We need a six-axis robot arm for small job shops that load lathes, about 300 a year. These shops run the arm themselves and pay for its repairs. They complain about two things: leads torn off by swarf and door edges, and having to wait for our service man. So nothing loose may hang on the moving arm, and their own fitter should be able to change a motor or a belt in half a day with hand tools. If a bad program runs a joint to the end of its travel, that should cost a cheap piece and not a casting.

It has to carry 10 kg, gripper included, with the centre of mass up to 100 mm beyond the flange or 50 mm off its axis. Reach is 1000 mm from the base axis to the wrist centre, and it must repeat to ±0.05 mm. It stands between two lathes, so the base has to turn through 300°. I want at least 130°/s on the three main axes and 200°/s on the wrist. The wrist has to pass a 160 mm gap beside the chuck. The foot bolts to a 320 mm square plate, and the arm may weigh 130 kg at most, for a workshop crane. Grippers fit ISO 9409-1-31.5-4-M5. Expect coolant splash and chips. When the power drops, the arm must stay where it is with the full load.

It runs from our existing cabinet: 220 V three-phase, 2.4 kW of motors in total. Aim for $7,000 in parts and labour without the cabinet. We're a machine shop that buys its castings. We can't grind gear teeth, and there's no money for metal casting dies at this volume.

# The design

**What 10 kg at a metre asks**

I split the reach into 120 mm from the base axis forward to the shoulder, 410 mm of upper arm, and a forearm of 457 mm that runs 110 mm above the elbow axis. Elbow to wrist centre is then √(110² + 457²) = 470 mm, and 120 + 410 + 470 = 1000 mm. The elbow needs 76.5° from square to stretch that far, and it has 85°.

The flange lies 90 mm beyond the wrist centre, so the load's centre is 190 mm out. Worst case is everything stretched level:

- Wrist bend: 98 N × 0.19 m = 18.6 N m, about 19 with the hand. The roll axis sees the same when the hand is bent square.
- Elbow: 98 N × 0.66 m = 65 N m, about 95 with estimated link weights.
- Shoulder: 98 N × 1.07 m = 105 N m, about 235 with the links.

The shoulder reducer is rated at 245 N m, so weight in the forearm is expensive. An iron forearm tube would weigh 1.3 kg more than an aluminium one and use up 8 of the 10 N m that are left. Forearm tube, wrist fork and wrist body are therefore aluminium A356. The upper arm, elbow housing and turret are ductile iron. The upper arm is a hollow box about 112 × 41 mm, and 235 N m puts only some 5 MPa in it.

**Leads inside, drives around them**

The cheap way to drive shoulder and elbow is a standard servo on the joint, with the harness looped round the outside. That loop is what these shops tear off. I put the leads on the joint axes instead, which means hollow drives: a frameless motor on a hollow shaft, a ring-shaped brake and encoder, and a hollow cycloidal reducer of 121 to 1. A tube of 19 mm bore, fixed to the reducer's slow output, runs through each, and the bundle of eight leads measures 17.6 mm.

The shoulder motor gives 3.2 N m × 121 = 387 N m before losses, and the elbow motor 1.25 × 121 = 151 N m against a reducer rated at 110. At 3000 rpm both joints turn at about 148°/s.

These two drives are the expensive ones, so the other four axes get standard servos. The base motor is a 750 W unit, 60 mm behind the axis, which leaves the middle free for the leads. Its 28-tooth pinion drives a 68-tooth gear on the input of a 50 to 1 hollow reducer, 121 in all. The order matters because we can't grind teeth. The pair has 0.12 mm of backlash as hobbed, at a radius of 42.5 mm. Ahead of the reducer that is 0.12 / 42.5 / 50 × 1000 = 0.056 mm at the wrist. After the reducer it would be 2.8 mm.

Under the base deck the leads lie in a free loop of 470 mm, which twists as the turret turns.

**A slim wrist**

One option is to put all three wrist motors behind the elbow and drive through nested shafts and bevel gears. That fills the forearm where the leads must go, and it needs more precise gears. I spread the motors out instead. A 100 W servo lies 40 mm under the roll axis in the elbow and drives a hollow 80 to 1 strain wave unit by a 24 to 36 tooth belt. The same motor lies across the fork, 93 mm behind the wrist centre, and drives a flat 100 to 1 unit through a one-to-one belt. A 50 W motor sits in the wrist body and drives the flange directly through 100 to 1.

The roll and bend drives are rated at 21 N m against 19. The flange needs 98 N × 0.05 m = 4.9 N m and has 7.7. At 222°/s the motors run at 3700 to 4440 rpm, and 6000 is allowed.

The bearing in the roll reducer sets how hard the arm may accelerate. At rest it carries 54 N m from the load and about 16 from forearm and hand. I limit the ramps to 7 m/s² at the load's centre, and so to less at the wrist: 70 × 16.8 / 9.8 = 120 N m, against 124 allowed. The base then needs about 26 kg m² × 5.9 rad/s² = 153 N m and has 230.

**Brakes and end stops**

The shoulder brake holds 4 × 121 = 484 N m, twice its load. The elbow brake has the same frame and coil but lighter springs: 1.5 × 121 = 181 N m, 1.9 times its load. A 4 N m brake there would throw far more on the roll bearing in an emergency stop. The two look alike and must not be swapped: the light one holds only 181 of the shoulder's 235 N m. So the shoulder's is held by three screws and the elbow's by four, and neither fits in the other's place.

At the base, a lug on the turret meets a steel block with rubber pads, about 2° past the range. The block's 28 mm shank stands in a milled socket, so the socket takes the blow and the screws only hold it down. At shoulder and elbow a steel dog runs in an arc groove in the upper arm, with a rubber buffer at each end and two dowels through the dog. The roll axis stops on an M6 screw, and the bend axis on a padded rib in the fork. The flange has no hard stop, as no lead passes through it.

**Castings for 300 a year**

Welded links would cost welding and straightening hours on every arm, and metal dies are ruled out. Sand castings from patterns fit the volume, and patterns cost far less than dies. They ask for 0.85° of draft, 2.5 mm of stock on machined faces, and plain walls: 9 mm or more in the upper arm, 6 in the elbow box, 4 in most covers. Base and gear case are grey iron, which is cheap. Both are short and thick-walled: the shoulder's 235 N m puts under 1 MPa in the base's drum, 245 mm across with a 24 mm wall. The stop's socket and the gear case's threads are still to be calculated. Shafts, cable tubes and motor housings are turned. Flat covers and most plates are laser cut. Most covers sit on 1 mm NBR gaskets squeezed to 0.8, and the wrist covers are bedded in sealant.

**Putting it together and taking it apart**

The base drive is built up as a column with the turret and bolted to the deck from below. The shoulder drive is assembled on the bench and slides into the turret. The upper arm, the finished elbow, the forearm tube and the finished wrist follow. The elbow and wrist are wired on the bench; the harness from base to elbow goes in last, before most of the covers.

Pilots centre the main joints and dowels clock them. After a repair the fitter sets axes 1 to 4 to zero with a 4 mm gauge pin laid in two notches.

The harness parts at a plug plate under the elbow cap, and motors 4 to 6 have plugs of their own. The bend belt lies under one wrist cover. The roll belt loops round the leads, so the forearm's four leads must be unplugged and drawn out first. From base to elbow the harness is one piece, so replacing a shoulder or elbow drive means pushing contacts out of their housings.

The arm is hoisted on three legs: two eyes on the turret and one on top of the elbow. One eye alone must not be used. All three are therefore fixed to one sling of set lengths, which is packed with the arm. They sit on swivels, so that they screw down to their collars, and come off with it, so that none is left to hook singly. Screwed plugs then close their threads. The model lists neither the sling nor its eyes, and the lengths of its legs have to be worked out from the arm's centre of gravity before one is packed.

**Check against the brief**

- Reach: met, 1000 mm.
- Payload: to be tested. On paper the drives hold it at both load positions, the shoulder with only 4% in hand and the roll bearing with 3%, both on estimated weights, which have to be worked out from the model before release; the bearings of the bend and flange reducers are to be confirmed with the supplier. The bend reducer is rated at 16 N m at 2000 rpm and 27 on average, so turning under 19 N m at that speed cuts its life to (16 / 19)³ = 60%; the hours left depend on the shops' duty, which we must ask for. An emergency stop puts an estimated 215 N m on the roll bearing, well over the 124 allowed in normal running; its static rating must come from the supplier, and if it is lower, the stop has to be made softer.
- Repeatability ±0.05 mm: to be tested. Base gear backlash alone is 0.06 mm at the flange, before the reducers' own play; the two have to be added up against the 0.1 mm band.
- Base travel: met, 330°.
- Speed: met, 148 and 222°/s, with the ramps limited as above.
- Wrist: met, 142 mm over the covers.
- Foot: met, 284 mm square. The connector box and its sockets overhang the plate, to 233 mm behind the axis.
- Mass: I expect about 116 kg against 130. To be weighed.
- Gripper flange: met, with bolt circle, dowel hole, 20 mm recess and 40 mm outer register. A ring round the whole rim would leave grippers only the recess to centre in, so the ring ends 5.5 mm behind the face. A 2 mm step at its front end centres the flange.
- Supply: met on power, 750 + 1000 + 400 + 100 + 100 + 50 = 2400 W at 220 V. Whether the cabinet's drives suit the frameless motors and the encoders isn't shown; we need their data.
- Nothing loose outside: met for the arm's own leads, missed for the gripper's. No air or signal line for it runs inside the arm, so as drawn these have to be tied along the outside. They must go inside; the 19 mm tubes are full, so larger bores and a way past the flange, which then needs an end stop too, have to be worked out, at a cost in weight for which the shoulder has only 10 N m left.
- Holding without power: met on paper at shoulder and elbow. The wrist motors' brakes must hold 0.19 N m at the shaft, to be confirmed with the supplier.
- Coolant and chips: to be tested. The 1 mm seam under the turret has no seal and drains past the leads under the deck, so they need a guard there. The wrist's stub bearing and the roll, bend and flange reducers aren't listed as sealed and must be.
- End-of-travel crash: missed at full speed, to be tested at a slow knock. The rubber softens a slow knock, and at full speed the steel and the castings behind it take most of it. Each stop needs a cheap piece that crushes before the casting suffers, its size to be worked out.
- Half-day repairs: to be tested for the base motor, the wrist motors and the belts, missed on the shoulder and elbow drives. The harness must part on both sides of each, so that a drive comes out with its own leads in it; room for the plugs has to be worked out.
- Cost: not costed. Sand castings, four standard servos, unground gears and shared brake frames and encoders serve it, but parts and labour must be priced against the $7,000 before release.

The model that follows has no lines for the gripper inside the arm, no crushing pieces at the end stops and no plugs on both sides of the shoulder and elbow drives. Please don't release it before these three are put right and the open points above are settled.

design.py (build123d, millimetres) builds the pieces and their assembly, and ends with product, the parts list, where each made piece names the folder of its shop programs. Its other words: bodies: what moves as one, the first standing still; joins: how the copies of a body hold; joints: a tree, each at 0 in the pose drawn; couples: gears, screws, belts and cables; cables: drawn only; order: each copy with the way it comes from, and how far; show: about six seconds of the product at work; stands: false if it is held, hung or bolted down; mounted: what a wall, door or bench holds; yearly: how many are made in a year; spec: the ratings, loads, sizes and flows of such a product; drives: what moves each axis; tools: tool points with their payload. Part 1 of 5:

FILE: design.py
"""Six-axis arm, 1000 mm reach, 10 kg payload. Forward is -x; the upper arm stands on the +y side."""
import functools
import math
from dataclasses import dataclass, replace

from build123d import *


# ---- Axes and pose
SHOULDER_AHEAD, SHOULDER_UP = 120, 346  # axis 2 from axis 1 and from the floor
UPPER_ARM, ELBOW_RISE, FOREARM, FLANGE = 410, 110, 457, 90
LEAN, PITCH, BEND = 32, 1.5, 60  # upper arm back from upright, forearm above level, hand below the forearm line

# ---- Shop
STOCK, DRAFT, STOCK_DRAFT = 2.5, 0.85, 1.3  # machining stock on castings; degrees of draft on their skin and on the stock
LEAD_IN, FIT = 0.5, 0.04  # chamfer on seats; play of a pilot or of a bonded seat
SLIP, PRESS, PRESS_IN_IRON = 0.02, 0.02, 0.01  # a dowel's hole: over size in the piece that comes off it; under size where it is pressed in, less so in grey iron
CLOCK_PLAY, FAR_PLAY = 0.1, 0.2  # of a dowel that only clocks a joint, so that it doesn't fight the pilot: near the axis, and from some 50 out
BOND, RELIEF = 0.2, 0.3  # on the diameter, for the epoxy under a nylon bushing; under a shoulder that must not bear
GASKET, SQUEEZED = 1, 0.8  # the covers' gaskets as cut and as clamped
NOTCH = (4, 4, 1)  # zero notches: gauge pin, depth along the axis, the pin's middle inside the rim
PITCHES = {3: 0.5, 4: 0.7, 5: 0.8, 6: 1, 8: 1.25, 10: 1.5, 20: 1.5}
CLEARANCE = {3: 3.4, 4: 4.5, 5: 5.5, 6: 6.6, 8: 9, 10: 11}
CAP_HEAD = {3: 5.5, 4: 7, 5: 8.5, 6: 10, 8: 13, 10: 16}  # ISO 4762
LOW_HEAD = 2  # DIN 7984 M3: its height, and its key
HEAD_ROOM = {3: 6, 4: 8, 5: 10, 6: 11, 8: 15, 10: 18}
HEX_KEY = {3: 2.5, 4: 3, 5: 4, 6: 5, 8: 6, 10: 8}

# ---- Base
FOOT, FOOT_T, FOOT_CORNER, FOOT_PAD, PAD_FROM = 284, 13, 42, 2, 45
ANCHOR_OUT, ANCHOR_IN, ANCHOR_D, ANCHOR_SPOT = 121, 92, 11, (22, 1.6)
ANCHOR_PAD = 70, 137, 15  # a raised pad at each corner: from the centre lines, from the axis, its top
DRUM_D, SEAM_Z, SEAM = 245, 178, 1
BOX_X, BOX_W, BOX_Z0, BOX_Z1, BOX_WALL = 201, 146, 11, 167, 14
BOX_MOUTH = (100, 106)  # wide, high
DECK_Z0, DECK_Z1, DECK_BOSS, DECK_HOLE = 48, 74, 136, 50
WELL_D, WELL_STEP, WELL_MOUTH = 196, 146, 220  # room in the drum, and its wider top
DUCT = (80, 25, 47)  # from the drum to the box: width, floor, roof

STOP_X, STOP_SIZE, STOP_PAD = 141, (30, 24, 29), (12, 18, 6)  # block of axis 1: long, wide, high; its rubber pads
STOP_SHANK, STOP_CORNER, STOP_BOSS = 28, 6.5, (25, 26, 40)  # the block stands in a socket in the box's roof; the boss round it: rear, side, depth
OUTLET_Z, LOCATING_HOLE = 61, (8, 8)  # grease outlet of axis 1 in the deck; two dowel holes under the foot

# ---- Turret
DISC_TOP, COVE, LUG = 209, 5, (136, 23, 16)  # stop lug: reach, width, height
SHOULDER_D, SHOULDER_NEAR, SHOULDER_FAR = 147, -75, 75.5
TAIL_R, TAIL_DROP, TAIL_BLEND = 37, 70, 60  # the pear's small end, its depth under axis 2, the hollow between the two
NECK_HALF = 70
NECK_MIDDLE, NECK_SIDE = ((-112, 205), (-122, 246), (-156, 286)), ((-87, 205), (-103, 247), (-154, 286))  # arcs of the neck's front
HOUSE_HALF, HOUSE_END, HOUSE_WALL = 72, 89, 13  # rear housing; centre of its round end
HOUSE_UNDERCUT = ((120, 207), (147, 238), (164, 286))
LID_FRONT, LID_SLOPE, LID_LENGTH, LID_T = (-38, 350.5), 21, 202, 17
POST_AT, POST_D, POST_TOP = (-17, -101), 20, 280
FAR_POST_TOP = 245  # the second eye stands lower, under the sweep of the upper arm
POSTS = ((1, POST_TOP), (-1, FAR_POST_TOP))  # side, top
PAD_AT, PAD_SIZE, PAD_Y, PAD_HOLES = (53, 231), (54, 44), -77, (35, 21)
SHOULDER_CAP, SHOULDER_CAP_BEVEL, COVER_WALL = 56, (20, 21), 4  # depth; bevel along and across

# ---- Upper arm: x to the rear, z from axis 2 to axis 3
ELBOW_D, ELBOW_NEAR, ELBOW_FAR = 120, -70, 76.5
ARM_NEAR, ARM_FAR, ARM_BEVEL, ARM_PARTING, ARM_WALL = 97, 138, 11, 108, 9
ARM_FRONT, ARM_REAR = ((-70, 20), (-28, 228), (-59, 403)), ((71.5, -14), (86, 170), (56, 430))  # arcs of its edges
OPENINGS, OPENING_D, HUB_BLEND = ((24, 127), (26, 281)), 40, 16

# ---- Elbow housing: origin on axis 4 above axis 3, x to the rear
CASE_HALF, CASE_HIGH, CASE_BEVEL, CASE_REAR, CASE_WALL = 48, 47.5, 10, 62, 6
COLLAR_D, COLLAR_FRONT, COLLAR_REAR = 99, 106, 91
WEB_HALF, WEB_BEVEL, WEB_FRONT, WEB_REAR = 37, 9, ((-76, -44), (-57, -112)), 69
MOUNTS, MOUNT_SIZE, MOUNT_TOP = (-50, 37), (12, 52), 56
ELBOW_CAP, ELBOW_CAP_BEVEL, ELBOW_LID_T = 28, (10, 12), 8
LID_DROP = 71  # the lid reaches down over the web, so that motor 4 slides straight out
# The robot is hoisted as it stands, on one sling with three M8 eyes DIN 580. They take the place of a plug on each post of the turret and of one on the elbow, 550 over the centre of gravity.
HOIST_X, BELT_WINDOW = -72, (-46, -12, 20)  # that plug; the window at belt 4 on the far side: x, z, thread

# ---- Forearm: z forward from axis 3
TUBE_D, TUBE_CORE, TUBE_ROOT, ROOT_FLANGE, TIP_FLANGE = 65, 50, 109.5, (88, 7), (83, 8)
ROOT_FILLET, TIP_FILLET = 2, 1  # behind the flanges, up to the screws' heads

# ---- Wrist: origin at the wrist centre, x to the rear
WRIST_D, BODY_HALF, CHEEK_IN, CHEEK_OUT, CHEEK_HIGH = 80, 30, 30.5, 53, 34
FORK_BORE = 52
FORK_END, FORK_STEP, FORK_LOW, COVER_END = 153, 128, 42, 142  # tube seat; where the cheeks step in, and to what; end of the covers
COVER_ROUND, FORK_ROUND = 5, 6  # the corner of that step: in the covers, whose ends hang on it, and on the fork
THROAT, THROAT_HALF = 67, 22  # clears the nose at 135 degrees
BEND_STOP, BEND_PAD_FROM = 137.5, 45  # a rib across the throat stops axis 5: where the nose meets its pads, and how far along the nose they begin
COVER_RIM, COVER_TOP, BULGE_R, BULGE_HALF, BULGE_END = 58, 71, 29, 22.5, 104
NOSE_D, NOSE_END, CAP_SEAT, CAP_TOP, WRIST_CAP = 59, 52, 25, 41, (62, 59)
RING_D, RING_FROM, RING_TO, TOOL_D = 45, 72, 84.5, 40  # black nose ring, which leaves the rim free; tool flange
TUBE_TIP = FOREARM - FORK_END

# ---- Axis 1: hollow cycloidal reducer on the deck, gear case over it, motor on the gear case
CARRIER_Z, CARRIER_D, CARRIER_PCD, RV_BODY, RV_FLANGE, RV_PCD = 78, 120, 96, 148, (181, 105, 125), 165  # flange: diameter, from, to
RV_TOP, RV_INPUT, RV_PILOT, RV_BORE, RV_RATIO = 135, 66, 46, 39, 50
GEAR_CASE_D, GEAR_CASE_PCD, GEAR_ROOF, MOTOR_1_Z, PINION_ROOM = 214, 196, 168.5, 182.5, 44
GEAR_CASE_PLAY = 0.15  # of its pilot in the turret's milled seat
MODULE, PINION_TEETH, GEAR_TEETH, BACKLASH = 1.25, 28, 68, 0.06  # backlash: what the hob thins each gear's teeth by; they grow in the quench and aren't ground
MOTOR_1_X = MODULE * (PINION_TEETH + GEAR_TEETH) / 2
GEAR_Z, GEAR_PCD, GEAR_SEAL = (139, 148, 163, 176), 56, (45, 62, 8)  # foot, teeth from and to, top; seal: shaft, bore, width
SEAL_NOSE, SEAL_DEPTH, SEAL_LEAD_IN = (41.6, 25), 8.3, (1, 20)  # DIN 3760: the shaft's end and its taper in degrees; the bore; its lead-in's length and degrees
SEAL_FLOOR = GEAR_ROOF + GEAR_SEAL[2]
GEAR_CEILING = SEAL_FLOOR - SEAL_DEPTH
PINION_Z, PINION_HUB, END_WASHER, WEDGE_WASHER = (147, 164, 179), 31, (25, 3), (6.5, 10.8, 1.8)
CORD, GLAND = 2, 1.5  # O-rings: their cord, and the gap that squeezes it by a quarter
TUBE_1 = (36, 2, 72, 190)  # diameter, wall, from, to
TUBE_BUSHING = (4, 2.5)  # a nylon bushing is bonded over each end of a cable tube: its skirt, its rounded lip


@dataclass(frozen=True)
class Servo:
    """A bought servo motor. sections: where stator, brake and encoder end behind the flange."""
    frame: int
    corner_d: int
    pilot: tuple
    pcd: int
    shaft: tuple
    sections: tuple
    encoder_d: int
    leads: int


SERVO_80 = Servo(80, 104, (70, 3), 90, (19, 35), (72, 104, 126), 70, 88)
SERVO_40 = Servo(40, 52, (30, 2.5), 46, (8, 18), (46, 85, 101), 36, 52)  # 100 W, ordered with a cut shaft and a tapped flange
SERVO_6 = replace(SERVO_40, shaft=(8, 11), sections=(44, 72, 88), leads=NOSE_END)  # 50 W, its leads on axis 5
SERVO_80_FLANGE, KEY_1, KEY_2 = 10, (6, 25, 3.5), (3, 10, 1.8)  # DIN 6885: width, length, depth in the shaft


@dataclass(frozen=True)
class Drive:
    """The hollow drive of axis 2 or 3. rear: the y of the reducer's back; seat, top, out: its flange and its output from there."""
    rear: float
    seat: float
    top: float
    out: float
    body_d: int
    flange_d: int
    case: tuple  # bolt circle, thread, length
    out_d: int
    output: tuple
    stator_d: int
    stack: int
    gap_d: int
    rotor_bore: int
    can_d: int
    foot_d: float
    foot: tuple
    stop: int  # the middle one of the three case screws that hold the stop dog

    @property
    def place(self):
        return Pos(0, self.rear, 0) * TO_FAR

    @property
    def can(self):
        return self.stack + CAN_EXTRA

    @property
    def dog_w(self):
        return 2 * self.case[1]

    @property
    def dog_pin(self):
        """Diameter, length and depth in the casting of the dog's two dowels."""
        return {5: (5, 40, 12), 4: (4, 30, 8)}[self.case[1]]


DRIVE_2 = Drive(26, 28, 44, 60, 113, 133, (123, 5, 25), 100, (76, 8, 25), 85, 30, 63, 51, 95, 111, (103, 4, 16), 4)
DRIVE_3 = Drive(35, 24, 37, 50, 90, 108, (99, 4, 20), 80, (60, 6, 25), 70, 18, 52, 40, 77, 89, (83, 3, 14), 12)
CYCLOID_RATIO, CAN_EXTRA, CAN_FOOT, STACK_AT, WINDING = 121, 30, 8, 11, 6
SHAFT_BORE, PLUG_D, PLUG_LONG, INPUT_D, SHAFT_BEARING = 24, 32, 14, 40, (35, 47, 7)
BRAKE, BRAKE_PCD, ENCODER, ENCODER_PCD, ENCODER_BORE, ENCODER_HUB = (76, 26), 66, (57, 12), 50, 30, (38, 19)
LEAD_AT, LEAD_HOLE, ENCODER_PLUG = (32.5, 60), 7, (23, 210)  # radius and angle
BRAKE_PILOT, ENCODER_PILOT, PILOT_LONG, WINDING_GAP = 50, 44, 2.5, 1.75  # spigots that centre brake and encoder; air round the end windings
AXIS_TUBE, TUBE_OUT, TUBE_BACK = (22, 1.5), 92, 50
CASE_SCREWS, DOG_HIGH, WAVE_WASHER = 16, 15, 1  # the washer presses the shaft toward the reducer; its working height
DOG_SPAN = 360 / CASE_SCREWS  # degrees from the middle screw of a stop dog to its outer ones


@dataclass(frozen=True)
class Hub:
    """An end of the upper arm: its face toward the drive, its back under the cover, the room between, and the arc through which the stop dog may run."""
    z: float
    d: int
    face: float
    back: float
    room_d: int
    drive: Drive
    groove: tuple
    clip: int

    @property
    def groove_w(self):
        return self.drive.dog_w + 2


HUBS = (Hub(0, SHOULDER_D, SHOULDER_FAR + SEAM, 138, 124, DRIVE_2, (108, 317), 50), Hub(UPPER_ARM, ELBOW_D, ELBOW_FAR + SEAM, 134, 99, DRIVE_3, (-87, 87), -36))
HUB_FLOOR, HUB_HOLE, HUB_COVER_T, GROOVE_FLOOR, BUFFER_HIGH = 106, 44, 3, 92, 13
ZERO_2, ZERO_3, ZERO_4, ZERO_5 = -45, 0, 60, (0, 33)  # zero marks: degrees round axes 2, 3 and 4; the pin hole in the far cheek

# ---- Axis 4: hollow strain wave unit 17, z forward from axis 3
WAVE_SEAT, WAVE_FLANGE, WAVE_PCD, WAVE_BODY, WAVE_DEPTH, WAVE_OUT = 86, (84, 7), 74, 64, 28.5, 20
WAVE_OUT_D, WAVE_OUT_PCD, WAVE_SHAFT, WAVE_BORE, WAVE_INPUT, WAVE_INPUT_PCD, WAVE_RATIO = 54, 40, 24, 19, (32, 35.5), 25.5, 80
ROLL_RING_D, ROLL_SPIGOT, ROLL_PILOT, ROLL_HUB_END, ROOT_PCD, TIP_PCD, TIP_SPIGOT = 94, 54, 2.5, 118, 76, 74, (60, 3)
ROLL_LUG, ROLL_STOP_Z = (96.6, 102.5, 22), 98  # the lug on the roll flange: from, to, half its angle; it meets a screw in the collar 3 degrees past the range
BELT_PITCH, BELT_W, PULLEY_W, MOTOR_TEETH_4, PULLEY_4, PULLEY_5, BELT_4, BELT_5 = 3, 6, 10, 24, 36, 20, 57, 82  # HTD 3M; teeth


def pitch_radius(teeth):
    return teeth * BELT_PITCH / (2 * math.pi)


def belt_span(teeth, first, second):
    """The distance between two pulleys under a belt."""
    straight, step = (teeth - (first + second) / 2) * BELT_PITCH, pitch_radius(second) - pitch_radius(first)
    return round((straight + math.sqrt(straight ** 2 - 8 * step ** 2)) / 4, 1)


MOTOR_4_DROP, MOTOR_5_X = belt_span(BELT_4, MOTOR_TEETH_4, PULLEY_4), belt_span(BELT_5, PULLEY_5, PULLEY_5)
PLATE_T, MOTOR_4_Z, RIB_Y, ELBOW_MOUTH, MOTOR_GATE = 4, 36, (21.5, 33.5), (68, -41, 33), (51, -65)  # mouth: width, sill, head; its lower part: width, sill
TUBE_4, TUBE_4_COLLAR = (17, 1, 30, 123), 32  # the wide collar of its bushing keeps the leads off the pulley's screws

# ---- Axes 5 and 6: flat strain wave units 17 and 14
FLAT_5_OUT, FLAT_5_OUT_D, FLAT_5_OUT_PCD, FLAT_5_CASE, FLAT_5_PCD = 27.5, 46, 27, (62, 36.5, 49.5), 55
MOTOR_5_Y, PULLEY_5_Y, PLATE_5, PLATE_5_SLOTS, MOTOR_POCKET = 47, 56, (63, 42), (54, 24), 42
FLAT_RATIO, POCKET_CORNER, POCKET_CORE = 100, 6.5, 38  # the pocket of motor 6 is milled from a smaller core
LEAD_GROOVE, LEAD_CHANNEL = (12, 27, 3.2), 14  # ways in for the motors' leads: beside motor 6 (width, floor, corner), and beside motor 5
STUB_BEARING, STUB_D, STUB_FLANGE, STUB_PCD, STUB_BORE = (25, 37, 7), 38, (53, 42, 46), 46, 18
STUB_PLAY, STUB_FLOAT = 0.2, 0.4  # the stub centres itself on its bearing before it is screwed tight, and the outer ring floats along the axis in the wrist body
COVER_LANE, COVER_CLIP_X, SMALL_CLIP, PLUG = 59.5, 38, (10.6, 8, 1.2, 10), (9.5, 24)  # clip: bore, width, strap, eye; in-line plug: across, long
FLAT_6_SEAT, FLAT_6_FLANGE, FLAT_6_PCD, FLAT_6_OUT, FLAT_6_OUT_D, TOOL_SEAT = 57, 5, 51, 81, 38, 82.5
FLAT_6_NECK, FLAT_6_BORE = (41, 75.5), 8  # the end of its case, under the nose ring: diameter, top; the way to the wave generator's screw
TOOL_PCD, TOOL_RECESS, TOOL_HOLE = 31.5, (20, 4), 12  # ISO 9409-1-31.5-4-M5

# ---- Connector plate, seen from behind: its own x is down, y across
PANEL, PANEL_T, POWER_AT, SIGNAL_AT, EARTH_AT = (141, 134), 5, (-4.5, 22), (-27, -22), (30, -12)
POWER_SOCKET, POWER_CUT, POWER_HOLES, SIGNAL_SOCKET, SIGNAL_CUT, SIGNAL_HOLES = (93, 43, 27), (65, 35), (83, 32), (32, 18), 22, 25
TRAY_Y, TRAY_T, TRAY_LONG, TRAY_HIGH, TRAY_FOOT = -47, 3, 76, 96, 26
BOARD, BOARD_T, BOARD_AT, BOARD_HOLES, BOARD_RISE = (54, 60), 1.6, (156, 104), (46, 52), 5
BOARD_PLUGS, BOARD_LINK, BOARD_BATTERY = [(x, y) for y in (17, 9, 1) for x in (-9, 9)], (0, -10), (10, -20)
BATTERY_AT, HOLDER, CELL, CELL_AT = (156, 57), (58, 18, 12), (14.5, 50.5), 9
CLIP_D, CLIP_W, CLIP_T, CLIP_EYE, CLIP_POST = 18, 12, 2.2, 17.5, 22  # rubber-lined P-clip; its post on the gear case
BASE_EARTH_AT, ARM_EARTH_Z = (58, -34), -52  # the castings' own earth screws: under the deck, and in the shoulder hub
EARTH_SPOT, EARTH_WASHER = (11, 0.7), 1.2  # each on a bare spot face, over a serrated washer

# ---- Leads: loose fine-stranded ETFE cores in a screen braid and a greased sleeve, so that they slide on each other as a joint turns
POWER_D, SMALL_POWER_D, HAND_POWER_D, ENCODER_D = 6.5, 5, 4, 4  # 4 x 0.75 + 2 x 0.34; 4 x 0.34 + 2 x 0.14; 6 x 0.14; 3 pairs
RISERS = 38, 27, 16.5, 11, 5.5, 0  # where the leads of motors 4, 5 and 6 go down beside motor 4
PLUG_LANE, PLUG_CLIP = 5.5, (8, 1.75, 1.5)  # a motor's two plugs lie side by side in a bonded clip: its width, floor and walls
PLUG_4_Z, PLUG_5_AT, PLUG_6_X = -33, (143, -14.5), 64  # the clips: on the side of motor 4, on a pad in the fork's bore, under the far wrist cover
BREAK_R, BREAK_ANGLES, BREAK_POST, BREAK_T = 42, (290, 274, 258, 242), 15, 2  # the forearm's four leads end in plugs on a plate behind brake 3


# ---- Frames of the links as they stand
SHOULDER = Pos(-SHOULDER_AHEAD, 0, SHOULDER_UP)
ARM = SHOULDER * Rot(0, LEAN, 0)
ELBOW = ARM * Pos(0, 0, UPPER_ARM) * Rot(0, PITCH - LEAN, 0)
ROLL = ELBOW * Pos(0, 0, ELBOW_RISE)
WRIST = ROLL * Pos(-FOREARM, 0, 0)
HAND = WRIST * Rot(0, 270 - BEND, 0)  # z along axis 6, out of the flange
TO_FAR, TO_NEAR, TO_FRONT, TO_REAR, OVER = Rot(-90, 0, 0), Rot(90, 0, 0), Rot(0, -90, 0), Rot(0, 90, 0), Rot(180, 0, 0)  # where a piece's z points
BARREL = Pos(0, 0, -ELBOW_RISE)  # axis 3 in the elbow housing
LID = Pos(LID_FRONT[0], 0, LID_FRONT[1]) * Rot(0, LID_SLOPE, 0)
UP, DOWN = (Align.CENTER, Align.CENTER, Align.MIN), (Align.CENTER, Align.CENTER, Align.MAX)
CENTRE = ((0, 0),)


def level(z, way=Location()):
    """The plane square to the z of `way`, so far along it."""
    return Plane(way * Pos(0, 0, z))


def under(z, way=Location()):
    """The same plane, facing back."""
    return Plane(way * Pos(0, 0, z) * OVER)


def near(y):
    """Faces -y; its own axes are x and z."""
    return level(-y, TO_NEAR)


def far(y):
    """Faces +y; its own axes are x and -z."""
    return level(y, TO_FAR)


def polar(r, angle):
    return r * math.cos(math.radians(angle)), r * math.sin(math.radians(angle))


def ring(pcd, count, start=0, without=()):
    return tuple(polar(pcd / 2, start + k * 360 / count) for k in range(count) if k not in without)


def corners(dx, dy, x=0, y=0):
    return tuple((x + i * dx / 2, y + j * dy / 2) for i, j in ((-1, -1), (1, -1), (1, 1), (-1, 1)))


def slope(depth):
    return depth * math.tan(math.radians(DRAFT))


@dataclass(frozen=True)
class Holes:
    """Holes of one size down from a plane. kind: drill, flat (counterbore), sink, tap, ream, or seat (milled to a fit, with a lead-in)."""
    name: str
    kind: str
    plane: Plane
    points: tuple
    d: float
    depth: float
    through: bool = False
    above: float = 0  # metal that stands over the plane
    cored: float = 0  # the diameter that is there before

    def moved(self, frame):
        return replace(self, plane=Plane(frame * self.plane.location))

    def outline(self):
        """Half of the section, as (radius, height)."""
        r, low = self.d / 2, -self.depth - 0.5 * self.through
        side = [(r, self.above), (r, low)]
        if self.kind == "sink":
            side = [(r, self.above + 0.01), (r, 0), (0.5, 0.5 - r)]
        elif self.kind == "seat":
            side = [(r + LEAD_IN, self.above + 0.01), (r + LEAD_IN, 0), (r, -LEAD_IN), (r, low)]
        elif self.kind == "tap" and not self.through:
            core, deeper = r - PITCHES[self.d] / 2, low - 2 * PITCHES[self.d]
            side += [(core, low), (core, deeper)]
        elif self.kind == "drill" and not self.through:
            side += [(0.1, low - 0.3 * self.d)]
        elif self.kind == "ream" and not self.through:
            side += [(r - 0.1, low), (r - 0.1, low - 1)]
        return [(0, side[0][1]), *side, (0, side[-1][1])]


@dataclass(frozen=True)
class Screws:
    """One set of screws: the plane under their heads (the top of countersunk ones), their size, and the thickness that they clamp."""
    name: str
    seat: Plane
    points: tuple
    m: int
    length: float
    grip: float
    sunk: bool = False
    low: bool = False

    def moved(self, frame):
        return replace(self, seat=Plane(frame * self.seat.location))

    def places(self, frame=Location()):
        return [frame * self.seat.location * Pos(x, y) for x, y in self.points]

    def clear(self, above=0):
        """Clearance holes, counterbored by `above`."""
        holes = [Holes(self.name, "drill", self.seat, self.points, CLEARANCE[self.m], self.grip, True, above)]
        if self.sunk:
            holes.append(Holes(self.name, "sink", self.seat, self.points, 2.25 * self.m, 0))
        elif above:
            holes.insert(0, Holes(self.name, "flat", self.seat.offset(above), self.points, HEAD_ROOM[self.m], above))
        return holes

    def tapped(self, through=0):
        """The threads, blind or through a wall of that thickness."""
        depth = through or math.ceil(self.length - self.grip + 2 * PITCHES[self.m])
        return Holes(self.name, "tap", self.seat.offset(-self.grip), self.points, self.m, depth, bool(through))


@dataclass(frozen=True)
class Dowels:
    """Hardened pins that clock a joint: pressed `deep` into the piece under the plane, a slip fit in what lies over it."""
    name: str
    plane: Plane
    points: tuple
    d: float
    length: float
    deep: float
    press: float = PRESS
    play: float = CLOCK_PLAY

    def moved(self, frame):
        return replace(self, plane=Plane(frame * self.plane.location))

    def places(self, frame=Location()):
        return [frame * self.plane.location * Pos(x, y, -self.deep) for x, y in self.points]

    def pressed(self, through=0):
        return Holes(self.name, "ream", self.plane, self.points, self.d - self.press, through or self.deep + 1, bool(through))

    def slipped(self, through=0):
        mirrored = tuple((x, -y) for x, y in self.points)
        return Holes(self.name, "ream", Plane(self.plane.location * OVER), mirrored, self.d + self.play, through or self.length - self.deep + 1, bool(through))


@dataclass(frozen=True)
class Notch:
    """Half of a zero mark, in the rim of a face: a gauge pin lies in both halves when the axis stands at zero. The plane's x points outward from the pin."""
    name: str
    plane: Plane
    depth: float = NOTCH[1]


def notch(face, rim_d, angle, depth=NOTCH[1]):
    return Notch("zero notch", Plane(face.location * Rot(0, 0, angle) * Pos(rim_d / 2 - NOTCH[2], 0)), depth)


@dataclass(frozen=True)
class Facing:
    """A machined face: the casting's stock comes off it over a rectangle about the plane's origin."""
    name: str
    plane: Plane
    size: tuple


def lathe(outline, plane=Plane.XY):
    """A body of revolution about the plane's normal, from (radius, height) corners."""
    with BuildPart() as body:
        with BuildSketch(Plane.XZ):
            Polygon(*outline, align=None)
        revolve(axis=Axis.Z)
    return body.part.moved(plane.location)


def machine(*features):
    """Cuts faces and holes in the piece that is being built."""
    for feature in features:
        if isinstance(feature, Facing):
            with Locations(feature.plane):
                Box(*feature.size, 2 * STOCK, align=UP, mode=Mode.SUBTRACT)
        elif isinstance(feature, Notch):
            with BuildSketch(feature.plane) as slot:
                SlotCenterPoint((NOTCH[0], 0), (0, 0), NOTCH[0])
            extrude(slot.sketch, amount=-feature.depth, mode=Mode.SUBTRACT)
        else:
            tool = lathe(feature.outline())
            add([tool.moved(feature.plane.location * Pos(x, y)) for x, y in feature.points], mode=Mode.SUBTRACT)


def rod(d, z0, z1, way=Location(), mode=Mode.ADD, top=None):
    """A cylinder along the z of `way`; with `top`, a cone."""
    with Locations(way * Pos(0, 0, z0)):
        if top:
            Cone(d / 2, top / 2, z1 - z0, align=UP, mode=mode)
        else:
            Cylinder(d / 2, z1 - z0, align=UP, mode=mode)


def block(xs, ys, zs, radius=0, mode=Mode.ADD):
    """A box between the given limits, all edges rounded."""
    with BuildPart() as box:
        with Locations((sum(xs) / 2, sum(ys) / 2, sum(zs) / 2)):
            Box(abs(xs[1] - xs[0]), abs(ys[1] - ys[0]), abs(zs[1] - zs[0]))
        if radius:
            fillet(box.edges(), radius)
    add(box.part, mode=mode)


def drafted(outline, plane, ahead, behind, taper=DRAFT):
    """A flat outline on a parting plane, drawn out both ways with draft."""
    with BuildPart() as body:
        for amount in (ahead, -behind):
            if amount:
                face = (plane * outline).face()
                extrude(face if face.normal_at().dot(plane.z_dir) * amount > 0 else -face, amount=abs(amount), taper=taper)
    return body.part


def flat(*points, radius=0):
    with BuildSketch() as sketch:
        Polygon(*points, align=None)
        if radius:
            fillet(sketch.vertices(), radius)
    return sketch.sketch


def spanning(xs, ys):
    return flat(*corners(xs[1] - xs[0], ys[1] - ys[0], sum(xs) / 2, sum(ys) / 2))


def steps(outside, inside=(), edge=LEAD_IN):
    """The half section of a turned piece from rows (diameter, from, to), with its outer corners broken."""
    chain = lambda rows: [(d / 2, z) for d, z0, z1 in rows for z in (z0, z1)]
    points = chain(outside) + chain(inside or [(0, outside[0][1], outside[-1][2])])[::-1]
    outline = []
    for before, (r, z), after in zip(points[-1:] + points, points, points[1:] + points[:1]):
        a, b = Vector(r - before[0], z - before[1]), Vector(after[0] - r, after[1] - z)
        size = min(edge, 0.35 * a.length, 0.35 * b.length)
        if r and a.cross(b).Z > 0 and size > 0.15:
            outline += [tuple(Vector(r, z) - a.normalized() * size)[:2], tuple(Vector(r, z) + b.normalized() * size)[:2]]
        else:
            outline.append((r, z))
    return outline


def tapered(section, corner, start, end):
    """The same section, with a taper in place of the chamfer at one corner."""
    k = next(k for k, point in enumerate(section) if math.dist(point, corner) < 2 * LEAD_IN)
    return [*section[:k], start, end, *section[k + 2:]]


# ======== Outer bodies of the castings, with their machining stock

@functools.cache
def base_blank():
    top, drum = SEAM_Z - SEAM / 2 + STOCK, DRUM_D + 3.6
    with BuildPart() as base:
        rod(drum, BOX_Z0, top, top=drum - 2 * slope(top - BOX_Z0))
        with BuildPart() as box:
            add(drafted(flat(*corners(BOX_X + STOCK + 1.5, BOX_W + 2.4, (BOX_X + STOCK + 1.5) / 2)), level(BOX_Z0), BOX_Z1 - BOX_Z0, 0))
            fillet(box.faces().sort_by(Axis.Z)[-1].edges().filter_by(Axis.X), 5)
        fillet([e for e in base.edges() if on_round(e, DRUM_D / 2, 3) and e.center().X > 0 and abs(e.center().Y) > 10 and e.bounding_box().size.Z > 100], 6)
        with BuildPart() as foot:
            add(drafted(flat(*corners(FOOT, FOOT), radius=FOOT_CORNER), level(BOX_Z0), FOOT_T - BOX_Z0, BOX_Z0 + STOCK, 2))
            fillet(foot.edges().group_by(Axis.Z)[-1], 2)
            rod(drum - 1, FOOT_T, FOOT_T + 10)
            fillet([e for e in foot.edges().filter_by(GeomType.CIRCLE) if abs(e.radius - DRUM_D / 2) < 3 and e.center().Z < FOOT_T + 1], 7)
        with BuildPart() as pads:
            with BuildSketch(level(BOX_Z0)):
                RectangleRounded(FOOT - 1, FOOT - 1, FOOT_CORNER - 0.5)
                Rectangle(2 * ANCHOR_PAD[0], FOOT, mode=Mode.SUBTRACT)
                Rectangle(FOOT, 2 * ANCHOR_PAD[0], mode=Mode.SUBTRACT)
                Circle(ANCHOR_PAD[1], mode=Mode.SUBTRACT)
                fillet([v for v in vertices() if min(abs(v.X), abs(v.Y)) < ANCHOR_PAD[0] + 1], 4)
            extrude(amount=ANCHOR_PAD[2] - BOX_Z0, taper=3)
            fillet(pads.edges().group_by(Axis.Z)[-1], 1.5)
        with BuildSketch(level(-STOCK)):  # it stands on four corner pads
            Rectangle(2 * PAD_FROM, FOOT + 10)
            Rectangle(FOOT + 10, 2 * PAD_FROM)
            Circle(DRUM_D / 2 - 10)
        extrude(amount=FOOT_PAD + STOCK, taper=5, mode=Mode.SUBTRACT)
        extrude(level(BOX_Z1 - 1) * flat(*corners(STOP_SIZE[0] + 2, STOP_SIZE[1] + 6, STOP_X + 1), radius=3), amount=STOCK + 1)  # seat of the stop
    return base.part


def on_round(edge, r, within):
    return all(abs(math.hypot(p.X, p.Y) - r) < within for p in (edge @ 0, edge @ 0.5, edge @ 1))


def pear(inset=0):
    """The outline of the shoulder, about axis 2: the motor's circle and the tail that takes the harness down."""
    big, tail = SHOULDER_D / 2, Vector(SHOULDER_D / 2 - TAIL_R, -TAIL_DROP)
    a, b, c = big + TAIL_BLEND, tail.length, TAIL_R + TAIL_BLEND
    hollow = (tail.normalized() * a).rotate(Axis.Z, -math.degrees(math.acos((a * a + b * b - c * c) / (2 * a * b))))
    leave, join = hollow.normalized() * (big - inset), tail + (hollow - tail).normalized() * (TAIL_R - inset)
    with BuildSketch() as outline:
        with BuildLine():
            ThreePointArc((big - inset, 0), (0, big - inset), leave)
            RadiusArc(leave, join, TAIL_BLEND + inset)
            ThreePointArc(join, tail - (0, TAIL_R - inset), (big - inset, -TAIL_DROP))
            Line((big - inset, -TAIL_DROP), (big - inset, 0))
        make_face()
    return outline.sketch


def circle(d):
    with BuildSketch() as outline:
        Circle(d / 2)
    return outline.sketch


def round_end(x0, x1, half, radius=0):
    """A bar from x0 that ends in a half circle about x1."""
    with BuildSketch() as outline:
        with BuildLine():
            Polyline((x1, half), (x0, half), (x0, -half), (x1, -half))
            ThreePointArc((x1, -half), (x1 + half, 0), (x1, half))
        make_face()
        if radius:
            fillet(outline.vertices().group_by(Axis.X)[0], radius)
    return outline.sketch


def turret_house(inset=0, over=STOCK + 1):
    """The housing of motor 1, behind the shoulder; with an inset, the room in it."""
    front, rear = ((LID * Pos(x, 0, over)).position for x in (-2, 240))
    side = flat((-75, DISC_TOP - 4), (rear.X, DISC_TOP - 4), (rear.X, rear.Z), (front.X, front.Z), (-75, front.Z - 28))
    with BuildPart() as house:
        extrude(level(0) * round_end(inset - 70, HOUSE_END, HOUSE_HALF - inset, 14), amount=400)
        add(drafted(side, near(0), 80, 80), mode=Mode.INTERSECT)
        with BuildSketch(Plane.XZ.rotated((0, 0, 180))):
            with BuildLine():
                arc = ThreePointArc(*[(r - inset, z) for r, z in HOUSE_UNDERCUT])
                Polyline(arc @ 1, ((arc @ 1).X, 400), (0, 400), (0, (arc @ 0).Y), arc @ 0)
            make_face()
        revolve(axis=Axis.Z, mode=Mode.INTERSECT)
    return house.part


def post_outline(side):
    """The post of a lifting eye, on its rib."""
    with BuildSketch() as post:
        with Locations(Pos(POST_AT[0], side * POST_AT[1]) * Rot(0, 0, 90 - 90 * side)):
            Circle(POST_D / 2)
            Polygon((-POST_D / 2, 0), (POST_D / 2, 0), (POST_D / 2 + 0.5, 35), (-POST_D / 2 - 0.5, 35), align=None)
    return post.sketch


def turret_cove():
    """The blend in which neck, housing and posts rise from the disc."""
    floor, side, middle = DISC_TOP - 1, NECK_SIDE[0][0] - 0.8, NECK_MIDDLE[0][0] - 0.2
    with BuildSketch() as plan:
        with BuildLine():
            ThreePointArc((side, 0.2 - NECK_HALF), (middle, 0), (side, NECK_HALF - 0.2))
            Polyline((side, NECK_HALF - 0.2), (-62, NECK_HALF - 0.2), (-56, HOUSE_HALF - 0.2), (140, HOUSE_HALF - 0.2), (140, 0.2 - HOUSE_HALF), (-56, 0.2 - HOUSE_HALF), (-62, 0.2 - NECK_HALF), (side, 0.2 - NECK_HALF))
        make_face()
        for way, _ in POSTS:
            add(offset(post_outline(way), -0.2, kind=Kind.INTERSECTION, mode=Mode.PRIVATE))
        fillet([v for v in plan.vertices() if abs(v.Y) < -POST_AT[1] - 1], COVE + 1)
    with BuildPart() as cove:
        block((-170, 170), (-170, 170), (floor - 4, floor))
        extrude(level(floor) * plan.sketch, amount=COVE + 1)
        fillet([e for e in cove.edges() if abs(e.center().Z - floor) < 0.01 and max(abs(e.center().X), abs(e.center().Y)) < 160], COVE)
        rod(DRUM_D - 5, floor - 3, floor + 10, mode=Mode.INTERSECT)
    return cove.part


@functools.cache
def turret_blank():
    low, r = SEAM_Z + SEAM / 2 - STOCK + 0.5, DRUM_D / 2
    with BuildPart() as turret:
        rod(DRUM_D, low - 5, DISC_TOP + 5, Rot(0, 0, 180))
        add(drafted(spanning((-130, 130), (low - 1.4, DISC_TOP + 1)), near(0), 130, 130), mode=Mode.INTERSECT)
        fillet([e for e in turret.edges() if on_round(e, r, 0.1) and e.bounding_box().min.Z > DISC_TOP - 2], 2)
        for y, arc in ((-NECK_HALF, NECK_SIDE), (0, NECK_MIDDLE), (NECK_HALF, NECK_SIDE)):
            with BuildSketch(near(y)):
                with BuildLine():
                    ThreePointArc(*arc)
                    Polyline(arc[2], (-55, 325), (-55, arc[0][1]), arc[0])
                make_face()
        loft()
        add(turret_house())
        axis = Plane(SHOULDER * TO_NEAR)
        add(drafted(pear(-slope(SHOULDER_FAR)), axis, STOCK - SHOULDER_NEAR, 0))
        add(drafted(circle(SHOULDER_D + 2 * slope(SHOULDER_FAR)), axis, 0, SHOULDER_FAR + STOCK))
        for side, top in POSTS:
            with BuildPart():
                extrude(level(DISC_TOP - 3) * post_outline(side), amount=top + 2 * STOCK - DISC_TOP + 3)
                add(drafted(spanning((-130, 130), (DISC_TOP - 10, top + 2 * STOCK - 0.3)), near(0), 130, 130, STOCK_DRAFT), mode=Mode.INTERSECT)
        add(turret_cove())
        with BuildSketch(near(-HOUSE_HALF + 1)):  # pad for a valve or a dress pack
            with Locations((PAD_AT[0], PAD_AT[1] - 3)):  # it runs down into the disc
                RectangleRounded(PAD_SIZE[0], PAD_SIZE[1] + 6, 4)
        extrude(amount=-PAD_Y - HOUSE_HALF + 1 + STOCK, taper=5)
        with BuildPart() as lug:
            with Locations((-LUG[0] + 10, 0, low - 0.5)):
                Box(20, LUG[1], LUG[2] + STOCK, align=UP)
            fillet(lug.edges().group_by(Axis.Z)[-1] + lug.edges().filter_by(Axis.Z), 2)
    return turret.part


def cap_blank(outline, depth, bevel, inset=0):
    """A motor cap along z from its rim, on an outline that takes an inset; with an inset, the room in it."""
    shoulder = depth - bevel[0] - 0.4 * inset
    with BuildPart() as cap:
        add(drafted(outline(inset - slope(STOCK)), level(-STOCK), shoulder + STOCK, 0, STOCK_DRAFT))
        extrude(cap.faces().sort_by(Axis.Z)[-1], amount=depth - inset - shoulder, taper=math.degrees(math.atan(bevel[1] / bevel[0])))
    return cap.part


def elbow_circle(inset=0):
    return circle(ELBOW_D - 2 - 2 * inset)


def lid_outline(inset=0):
    return round_end(inset, LID_LENGTH - HOUSE_HALF, HOUSE_HALF - 0.5 - inset, 14 - min(inset, 10))


def shoulder_cap_blank():
    return cap_blank(pear, SHOULDER_CAP, SHOULDER_CAP_BEVEL)


def elbow_cap_blank():
    return cap_blank(elbow_circle, ELBOW_CAP, ELBOW_CAP_BEVEL)


@functools.cache
def turret_lid_blank():
    with BuildPart() as lid:
        add(drafted(lid_outline(), level(-STOCK), LID_T + STOCK, 0, 2))
        chamfer(lid.edges().group_by(Axis.Z)[-1], 3)
    return lid.part


def arm_outline(inset=0):
    """The bow between the hubs; its ends lie inside them."""
    with BuildSketch() as outline:
        with BuildLine():
            front = ThreePointArc(*[(x + inset, z) for x, z in ARM_FRONT])
            rear = ThreePointArc(*[(x - inset, z) for x, z in ARM_REAR])
            Line(front @ 0, rear @ 0)
            Line(front @ 1, rear @ 1)
        make_face()
    return outline.sketch


@functools.cache
def upper_arm_blank():
    edge = ARM_PARTING
    with BuildPart() as arm:
        with BuildPart():  # the near face sweeps out into both hubs
            block((-120, 120), (ARM_NEAR, edge), (-100, UPPER_ARM + 100))
            for hub in HUBS:
                z, r = hub.z, hub.d / 2 - 0.4
                with BuildSketch(Plane.XY.offset(z)):
                    with BuildLine():
                        RadiusArc((-r, ARM_NEAR - HUB_BLEND), (-r - HUB_BLEND, ARM_NEAR + 0.3), -HUB_BLEND - 2)
                        Polyline((-r - HUB_BLEND, ARM_NEAR + 0.3), (0, ARM_NEAR + 0.3), (0, ARM_NEAR - HUB_BLEND), (-r, ARM_NEAR - HUB_BLEND))
                    make_face()
                revolve(axis=Axis((0, 0, z), (0, 1, 0)))
            add(drafted(arm_outline(), near(edge), ARM_BEVEL + HUB_BLEND + 1, 0, 45), mode=Mode.INTERSECT)
        with BuildPart() as bow:
            add(drafted(arm_outline(), near(edge), 0, ARM_FAR - edge, STOCK_DRAFT))
            chamfer(bow.edges().group_by(Axis.Y)[-1].filter_by(GeomType.CIRCLE), 3)
        for hub in HUBS:
            parting = Plane(Pos(0, ARM_PARTING, hub.z) * TO_NEAR * Rot(0, 0, 90 if hub.z else -90))
            add(drafted(circle(hub.d + 2 * slope(ARM_PARTING - hub.face)), parting, ARM_PARTING - hub.face + STOCK, hub.back + STOCK - ARM_PARTING))
    return arm.part


def case_section(inset=0, crown=0):
    """The elbow box seen from the rear: z across, y up."""
    y, z, c = CASE_HALF - inset, CASE_HIGH - inset, CASE_BEVEL - 0.4 * inset
    half = [(z - c, -y), (z, c - y), *([(z + crown, 0)] if crown else []), (z, y - c), (z - c, y)]
    with BuildSketch() as section:
        Polygon(*half, *[(-a, -b) for a, b in half], align=None)
        fillet([v for v in section.vertices() if abs(v.Y) > 1], 5)
    return section.sketch


def elbow_web():
    ((x0, z0), (x1, z1)), seat = WEB_FRONT, CASE_REAR + STOCK + 0.5
    with BuildPart() as web:
        side = flat((x0, z0), (x1, z1), (50, z1), (WEB_REAR, -80), (WEB_REAR, -LID_DROP - 1.5), (seat, -LID_DROP - 1.5), (seat, z0))
        add(drafted(side, near(0), WEB_HALF, WEB_HALF))
        chamfer([e for e in web.edges() if abs(e.center().Y) > WEB_HALF - 0.1 and e.center().X < x1], WEB_BEVEL)
    return web.part


@functools.cache
def elbow_blank():
    with BuildPart() as elbow:
        extrude(level(-CASE_REAR - 5, TO_FRONT) * case_section(0, slope(CASE_HALF)), amount=CASE_REAR + 5 + COLLAR_REAR, dir=(-1, 0, 0))
        add(lathe([(0, -80), (70, -80), (70, COLLAR_REAR - 28), (CASE_HIGH + 0.7, COLLAR_REAR), (0, COLLAR_REAR)], level(0, TO_FRONT)), mode=Mode.INTERSECT)
        add(lathe([(0, COLLAR_REAR - 8), (CASE_HIGH - 1, COLLAR_REAR - 8), (COLLAR_D / 2, COLLAR_REAR), (COLLAR_D / 2, COLLAR_FRONT + 5), (0, COLLAR_FRONT + 5)], level(0, TO_FRONT)))
        add(drafted(spanning((-COLLAR_FRONT - STOCK - 0.5, CASE_REAR + STOCK + 0.5), (-60, 60)), near(0), 60, 60, STOCK_DRAFT), mode=Mode.INTERSECT)
        with BuildPart() as barrel:
            add(elbow_web())
            add(drafted(circle(ELBOW_D + 1.2), Plane(BARREL * TO_NEAR * Rot(0, 0, 90)), STOCK - ELBOW_NEAR, ELBOW_FAR + STOCK))
            fillet([e for e in barrel.edges().filter_by(GeomType.CIRCLE) if abs(abs(e.center().Y) - WEB_HALF) < 0.1], 4)
        with BuildPart():  # two pads for the user's gear, barrelled for draft
            half, long = MOUNT_SIZE[0] / 2, MOUNT_SIZE[1] / 2
            with BuildSketch(level(CASE_HIGH - 1)) as pads:
                for x in MOUNTS:
                    with BuildLine():
                        for side in (-1, 1):
                            ThreePointArc((x + side * (half - 0.7), -long), (x + side * (half + 0.7), 0), (x + side * (half - 0.7), long))
                            Line((x + 0.7 - half, side * long), (x + half - 0.7, side * long))
                    make_face()
                fillet(pads.vertices(), 4)
            extrude(amount=15)
            add(drafted(spanning((-70, 70), (0, MOUNT_TOP + STOCK + 0.3)), near(0), 30, 30, STOCK_DRAFT), mode=Mode.INTERSECT)
        fillet([e for e in elbow.edges() if abs(e.center().Z - CASE_HIGH) < 0.7 and any(abs(e.bounding_box().min.X - x) < 7.5 and abs(e.bounding_box().max.X - x) < 7.5 for x in MOUNTS)], 4)
    return elbow.part


def elbow_lid_outline():
    with BuildSketch() as outline:
        add(case_section(0.3))
        Rectangle(2 * CASE_HIGH - 9, 2 * CASE_HALF, mode=Mode.INTERSECT)
        add(flat(*corners(LID_DROP, 2 * WEB_HALF - 1, LID_DROP / 2), radius=4))
    return outline.sketch


@functools.cache
def elbow_lid_blank():
    with BuildPart() as lid:
        with BuildSketch(level(-STOCK)):
            add(elbow_lid_outline())
        extrude(amount=ELBOW_LID_T + STOCK, taper=2)
        fillet(lid.edges().group_by(Axis.Z)[-1], 2)
    return lid.part


@functools.cache
def forearm_blank():
    root, tip = TUBE_ROOT + ROOT_FLANGE[1], TUBE_TIP - TIP_FLANGE[1]
    with BuildPart() as tube:
        rod(TUBE_D, TUBE_ROOT, TUBE_TIP)
        for d, low, high in ((ROOT_FLANGE[0], TUBE_ROOT, root), (TIP_FLANGE[0], tip, TUBE_TIP + TIP_SPIGOT[1])):
            with BuildPart():
                rod(d, low - 5, high + 5)
                add(drafted(spanning((-50, 50), (low - STOCK - 0.3, high + STOCK + 0.3)), Plane.YZ, 50, 50, STOCK_DRAFT), mode=Mode.INTERSECT)
    return tube.part


def keyhole(r, half, end, blend=15):
    """A circle about axis 5 that runs back into a bar."""
    with BuildSketch() as outline:
        Circle(r)
        Rectangle(end, 2 * half, align=(Align.MIN, Align.CENTER))
        fillet([v for v in outline.vertices() if abs(abs(v.Y) - half) < 0.01 and v.X < r], blend)
    return outline.sketch


def fork_gap(half):
    """A slot along x that opens with draft above and below the parting."""
    mouth = half + 45 * math.tan(math.radians(STOCK_DRAFT))
    with BuildPart() as gap:
        extrude(level(-60, TO_REAR) * flat((-45, -mouth), (0, -half), (45, -mouth), (45, mouth), (0, half), (-45, mouth)), amount=180, dir=(1, 0, 0))
    return gap.part


def bend_pad(side):
    """On a flank of the stop rib; its z points to the nose, and its x along it."""
    return Rot(0, side * (BEND_STOP - 180), 0) * Pos(BEND_PAD_FROM + STOP_PAD[0] / 2, 0, -side * (NOSE_D / 2 + STOP_PAD[2])) * Rot(90 - 90 * side, 0, 0)

@functools.cache
def fork_blank():
    out, low = CHEEK_OUT + STOCK + 0.4, FORK_LOW + STOCK + 0.4
    plan = flat((-50, -out), (FORK_STEP + STOCK, -out), (FORK_STEP + STOCK, -low), (COVER_END, -low), (COVER_END, low), (FORK_STEP + STOCK, low), (FORK_STEP + STOCK, out), (-50, out))
    with BuildPart() as fork:
        extrude(near(60) * keyhole(WRIST_D / 2, CHEEK_HIGH, COVER_END + 5), amount=120)
        add(drafted(plan, level(0), 45, 45, STOCK_DRAFT), mode=Mode.INTERSECT)
        add(lathe([(0, THROAT + 12), (CHEEK_HIGH - 1, THROAT + 12), (TIP_FLANGE[0] / 2, COVER_END - 3), (TIP_FLANGE[0] / 2, FORK_END + 5), (0, FORK_END + 5)], level(0, TO_REAR)))
        add(drafted(spanning((-60, FORK_END + STOCK + 0.4), (-70, 70)), level(0), 50, 50, STOCK_DRAFT), mode=Mode.INTERSECT)
        with BuildPart(mode=Mode.SUBTRACT):  # the gap between the cheeks
            root, crest = ((bend_pad(-1) * Pos(way * (STOP_PAD[0] / 2 + 0.5), 0, 0)).position for way in (1, -1))  # the stop rib
            gap = [(-50, -45), (THROAT + 45 - THROAT_HALF, -45), (THROAT, -THROAT_HALF), (root.X, root.Z), (crest.X, crest.Z), (crest.X - 0.2, 0)]
            extrude(near(40) * flat(*gap, *[(x, -z) for x, z in gap[-2::-1]]), amount=80, dir=(0, -1, 0))
            add(fork_gap(CHEEK_IN + 1.5), mode=Mode.INTERSECT)
        with BuildPart():  # lands that face the wrist body
            rod(WRIST_D - 2.5, -CHEEK_IN - 3, CHEEK_IN + 3, TO_FAR)
            add(fork_gap(CHEEK_IN - STOCK - 0.2), mode=Mode.SUBTRACT)
    return fork.part


def cover_ramp(inset=0):
    """What lies under the plane in which a wrist cover runs in toward the tube; z is outward."""
    top, end = COVER_TOP - inset, FORK_LOW + 3.5 - inset
    return drafted(flat((-50, 0), (COVER_END, 0), (COVER_END, end), (BULGE_END, top), (BULGE_END, 80), (-50, 80)), near(0), 50, 50, 0)


@functools.cache
def wrist_cover_blank():
    """z is outward from the middle of the fork."""
    with BuildPart() as cover:
        extrude(level(FORK_LOW - STOCK) * keyhole(WRIST_D / 2, CHEEK_HIGH + 0.1, COVER_END), amount=COVER_RIM - FORK_LOW + STOCK, taper=2)
        fillet(cover.edges().group_by(Axis.Z)[-1].filter_by(lambda e: e.center().X < COVER_END - 2), 1.5)
        with BuildPart() as bulge:
            extrude(level(COVER_RIM - 0.5) * keyhole(BULGE_R, BULGE_HALF, COVER_END - 1.5, 8), amount=COVER_TOP - COVER_RIM + 0.5, taper=26)
            fillet(bulge.edges().group_by(Axis.Z)[-1].filter_by(lambda e: e.center().X < BULGE_END), 3)
        fillet([e for e in cover.edges() if abs(e.center().Z - COVER_RIM) < 0.01 and e.bounding_box().min.X < BULGE_END and e.bounding_box().max.Y < BULGE_R and e.bounding_box().min.Y > -BULGE_R], 3)
        block((-50, FORK_STEP - STOCK + 0.3), (-50, 50), (0, CHEEK_OUT - STOCK), mode=Mode.SUBTRACT)
        add(cover_ramp(), mode=Mode.INTERSECT)
    return cover.part


@functools.cache
def wrist_body_blank():
    half = BODY_HALF + STOCK + 0.4
    with BuildPart() as body:
        rod(WRIST_D, -half - 1, half + 1, TO_FAR * Rot(0, 0, 90))
        rod(NOSE_D, 0, NOSE_END + 5)
        fillet(max(body.edges().filter_by(GeomType.BSPLINE), key=lambda e: e.length), 2)
        add(drafted(spanning((-half, half), (-CAP_SEAT - STOCK - 0.4, NOSE_END + STOCK + 0.4)), Plane.YZ, 45, 45, STOCK_DRAFT), mode=Mode.INTERSECT)
    return body.part


@functools.cache
def wrist_cap_blank():
    with BuildPart() as cap:
        add(drafted(flat(*corners(*WRIST_CAP), radius=4), level(-STOCK), CAP_TOP - CAP_SEAT + STOCK, 0, 3))
        fillet(cap.edges().group_by(Axis.Z)[-1], 1.5)
    return cap.part


# ======== Screws, each set in the frame of the piece that it goes into

BOX_MIDDLE = (BOX_Z0 + BOX_Z1) / 2
ON_GASKET = Pos(0, 0, SQUEEZED)
PANEL_AT = Pos(BOX_X, 0, BOX_MIDDLE) * TO_REAR
BOX_FACE = PANEL_AT * ON_GASKET.inverse()
TRAY_AT = Pos(0, TRAY_Y, 0) * TO_FAR  # its own x is x, its y is -z
MOTOR_1_AT = Pos(MOTOR_1_X, 0, MOTOR_1_Z) * OVER
SHOULDER_CAP_AT, ELBOW_CAP_AT = Pos(0, SHOULDER_NEAR, 0) * TO_NEAR, Pos(0, ELBOW_NEAR, 0) * TO_NEAR
ELBOW_LID_AT, WRIST_CAP_AT = Pos(CASE_REAR, 0, 0) * TO_REAR, Pos(0, 0, -CAP_SEAT) * OVER
MOTOR_4_AT, MOTOR_5_AT, MOTOR_6_AT = TO_FRONT * Pos(-MOTOR_4_DROP, 0, MOTOR_4_Z), TO_NEAR * Pos(MOTOR_5_X, 0, MOTOR_5_Y), Pos(0, 0, NOSE_END)
CLIP_RISE = CLIP_D / 2 + CLIP_T
BASE_CLIP, TURRET_CLIP = Pos(72, 0, DECK_Z0) * OVER, Pos(-32, 0, MOTOR_1_Z + CLIP_POST)  # the harness runs along a clip's x
HUB_CLIPS = [Pos(0, HUB_FLOOR, hub.z + hub.clip) * TO_FAR * Rot(0, 0, 90) for hub in HUBS]


def clip_screw(place, length=10, post=0):
    return Screws("clip screws", level(CLIP_T, place), ((0, CLIP_EYE),), 5, length, CLIP_T + post)


POST_SCREW = clip_screw(TURRET_CLIP, 30, CLIP_POST)
COVER_CLIP_AT = TO_FAR * Pos(COVER_CLIP_X, 0, CHEEK_OUT)
COVER_CLIP_SCREW = Screws("clip screw", level(SMALL_CLIP[2], COVER_CLIP_AT), ((0, SMALL_CLIP[3]),), 3, 8, SMALL_CLIP[2])
EARTH_SCREW = Screws("earth screw", level(EARTH_WASHER + 1), CENTRE, 5, 12, EARTH_WASHER + 1)  # in the frame of its seat, as are the washer and the lug
PANEL_EARTH = PANEL_AT * Pos(*EARTH_AT) * OVER
BASE_EARTH = Pos(*BASE_EARTH_AT, DECK_Z0 + EARTH_SPOT[1]) * OVER * Rot(0, 0, 180)
ARM_EARTH = Pos(0, HUB_FLOOR - EARTH_SPOT[1], ARM_EARTH_Z) * TO_FAR * Rot(0, 0, 90)
EARTH_STUD = replace(EARTH_SCREW, length=16)
PANEL_SCREWS = Screws("connector plate screws", level(PANEL_T), corners(126, 118) + ((0, -59), (0, 59)), 5, 14, PANEL_T)
POWER_SCREWS = Screws("power socket screws", level(PANEL_T + 4), corners(*POWER_HOLES, *POWER_AT), 4, 8, 4)
SIGNAL_SCREWS = Screws("signal socket screws", level(PANEL_T + 3), corners(SIGNAL_HOLES, SIGNAL_HOLES, *SIGNAL_AT), 3, 8, 3)
TRAY_SCREWS = Screws("tray screws", under(-TRAY_T), ((6, 31), (40, 31)), 3, 8, TRAY_T)
BOARD_SCREWS = Screws("board screws", level(TRAY_T + BOARD_RISE + BOARD_T), corners(*BOARD_HOLES, BOARD_AT[0], -BOARD_AT[1]), 3, 10, BOARD_RISE + BOARD_T)
HOLDER_SCREWS = Screws("battery holder screws", level(TRAY_T + 2), tuple((BATTERY_AT[0] + x, 13 - BATTERY_AT[1]) for x in (-18, 18)), 3, 5, 2)
STOP_SCREWS = Screws("stop block screws", level(BOX_Z1 - STOP_SHANK + 40), ((STOP_X - 7, 0), (STOP_X + 7, 0)), 6, 50, 40)
CARRIER_SCREWS = Screws("carrier screws", under(DECK_Z0 + 2), ring(CARRIER_PCD, 8, 22.5), 10, 45, CARRIER_Z - DECK_Z0 - 2)
RV_SCREWS = Screws("reducer 1 screws", under(RV_FLANGE[1]), ring(RV_PCD, 12, 15), 8, 35, RV_FLANGE[2] - RV_FLANGE[1])
GEAR_SCREWS = Screws("centre gear screws", level(GEAR_Z[2]), ring(GEAR_PCD, 6), 4, 30, GEAR_Z[2] - GEAR_Z[0])
GEAR_CASE_SCREWS = Screws("gear case screws", under(GEAR_ROOF), ring(GEAR_CASE_PCD, 12, 15, (0, 11)), 8, 30, MOTOR_1_Z - GEAR_ROOF)
MOTOR_1_SCREWS = Screws("motor 1 screws", level(MOTOR_1_Z + SERVO_80_FLANGE, Pos(MOTOR_1_X, 0, 0)), ring(SERVO_80.pcd, 4, 45), 6, 16, SERVO_80_FLANGE)
PINION_SCREW = Screws("pinion screw", under(PINION_Z[0] - END_WASHER[1] - WEDGE_WASHER[2], Pos(MOTOR_1_X, 0, 0)), CENTRE, 6, 16, END_WASHER[1] + WEDGE_WASHER[2] + 0.5)
LID_SCREWS = Screws("turret lid screws", level(LID_T - 5.5), corners(100, 127, 72) + ((LID_LENGTH - 8.5, 0),), 5, 20, LID_T - 5.5)
SHOULDER_CAP_SCREWS = Screws("shoulder cap screws", level(4), (*(polar(68, a) for a in (60, 180, 245)), (68, -45)), 5, 12, 4)
ELBOW_CAP_SCREWS = Screws("elbow cap screws", level(4), ring(108, 4), 4, 12, 4)
ELBOW_LID_SCREWS = Screws("elbow lid screws", level(ELBOW_LID_T - 4.2), corners(48, 80), 4, 12, ELBOW_LID_T - 4.2)
WAVE_SCREWS = Screws("reducer 4 screws", level(WAVE_SEAT + WAVE_FLANGE[1]), ring(WAVE_PCD, 12, 15), 3, 14, WAVE_FLANGE[1])
ROLL_STOP = Screws("stop screw of axis 4", far(COLLAR_D / 2 - 0.5), ((-ROLL_STOP_Z, 0),), 6, 12, 0)
PULLEY_4_Z = WAVE_SEAT - WAVE_INPUT[1] - PULLEY_W
PULLEY_SCREWS = Screws("pulley screws", under(PULLEY_4_Z), ring(WAVE_INPUT_PCD, 6), 3, 14, PULLEY_W)
PLATE_4_SCREWS = Screws("motor plate 4 screws", under(0), corners(28, 52, MOTOR_4_DROP - 12), 4, 12, PLATE_T)
ROLL_SCREWS = Screws("roll flange screws", level(WAVE_SEAT + WAVE_OUT + 8), ring(WAVE_OUT_PCD, 12), 3, 12, 8)
ROOT_SCREWS = Screws("tube root screws", level(TUBE_ROOT + ROOT_FLANGE[1]), ring(ROOT_PCD, 12, 15), 4, 12, ROOT_FLANGE[1])
TIP_SCREWS = Screws("tube tip screws", under(TUBE_TIP - TIP_FLANGE[1]), ring(TIP_PCD, 12, 15), 4, 16, TIP_FLANGE[1])
FLAT_5_SCREWS = Screws("reducer 5 screws", level(FLAT_5_CASE[2]), ring(FLAT_5_PCD, 10, 18), 3, 18, FLAT_5_CASE[2] - FLAT_5_CASE[1])
BODY_SCREWS = Screws("wrist body screws", under(FLAT_5_OUT - 3.2), ring(FLAT_5_OUT_PCD, 12), 3, 8, 3.2)
STUB_SCREWS = Screws("stub screws", level(STUB_FLANGE[2]), ring(STUB_PCD, 4, 45), 3, 10, STUB_FLANGE[2] - STUB_FLANGE[1])
PLATE_5_SCREWS = Screws("motor plate 5 screws", level(PLATE_T), corners(*PLATE_5_SLOTS), 3, 10, PLATE_T)
COVER_SCREWS = Screws("cover screws", level(COVER_RIM - LOW_HEAD), ((-35, 0), (65, -28), (65, 28)), 3, 10, COVER_RIM - LOW_HEAD - CHEEK_OUT, low=True)
COVER_END_SCREWS = Screws("cover end screws", level(FORK_LOW + 4), ((136, -28), (136, 28)), 3, 10, 4, low=True)
WRIST_CAP_SCREWS = Screws("wrist cap screws", level(CAP_TOP - CAP_SEAT - 3.2), corners(51, 30), 3, 20, CAP_TOP - CAP_SEAT - 3.2)
FLAT_6_SCREWS = Screws("reducer 6 screws", level(FLAT_6_SEAT + FLAT_6_FLANGE), ring(FLAT_6_PCD, 12, 15, (1, 4, 7, 10)), 3, 16, FLAT_6_SEAT + FLAT_6_FLANGE - NOSE_END)
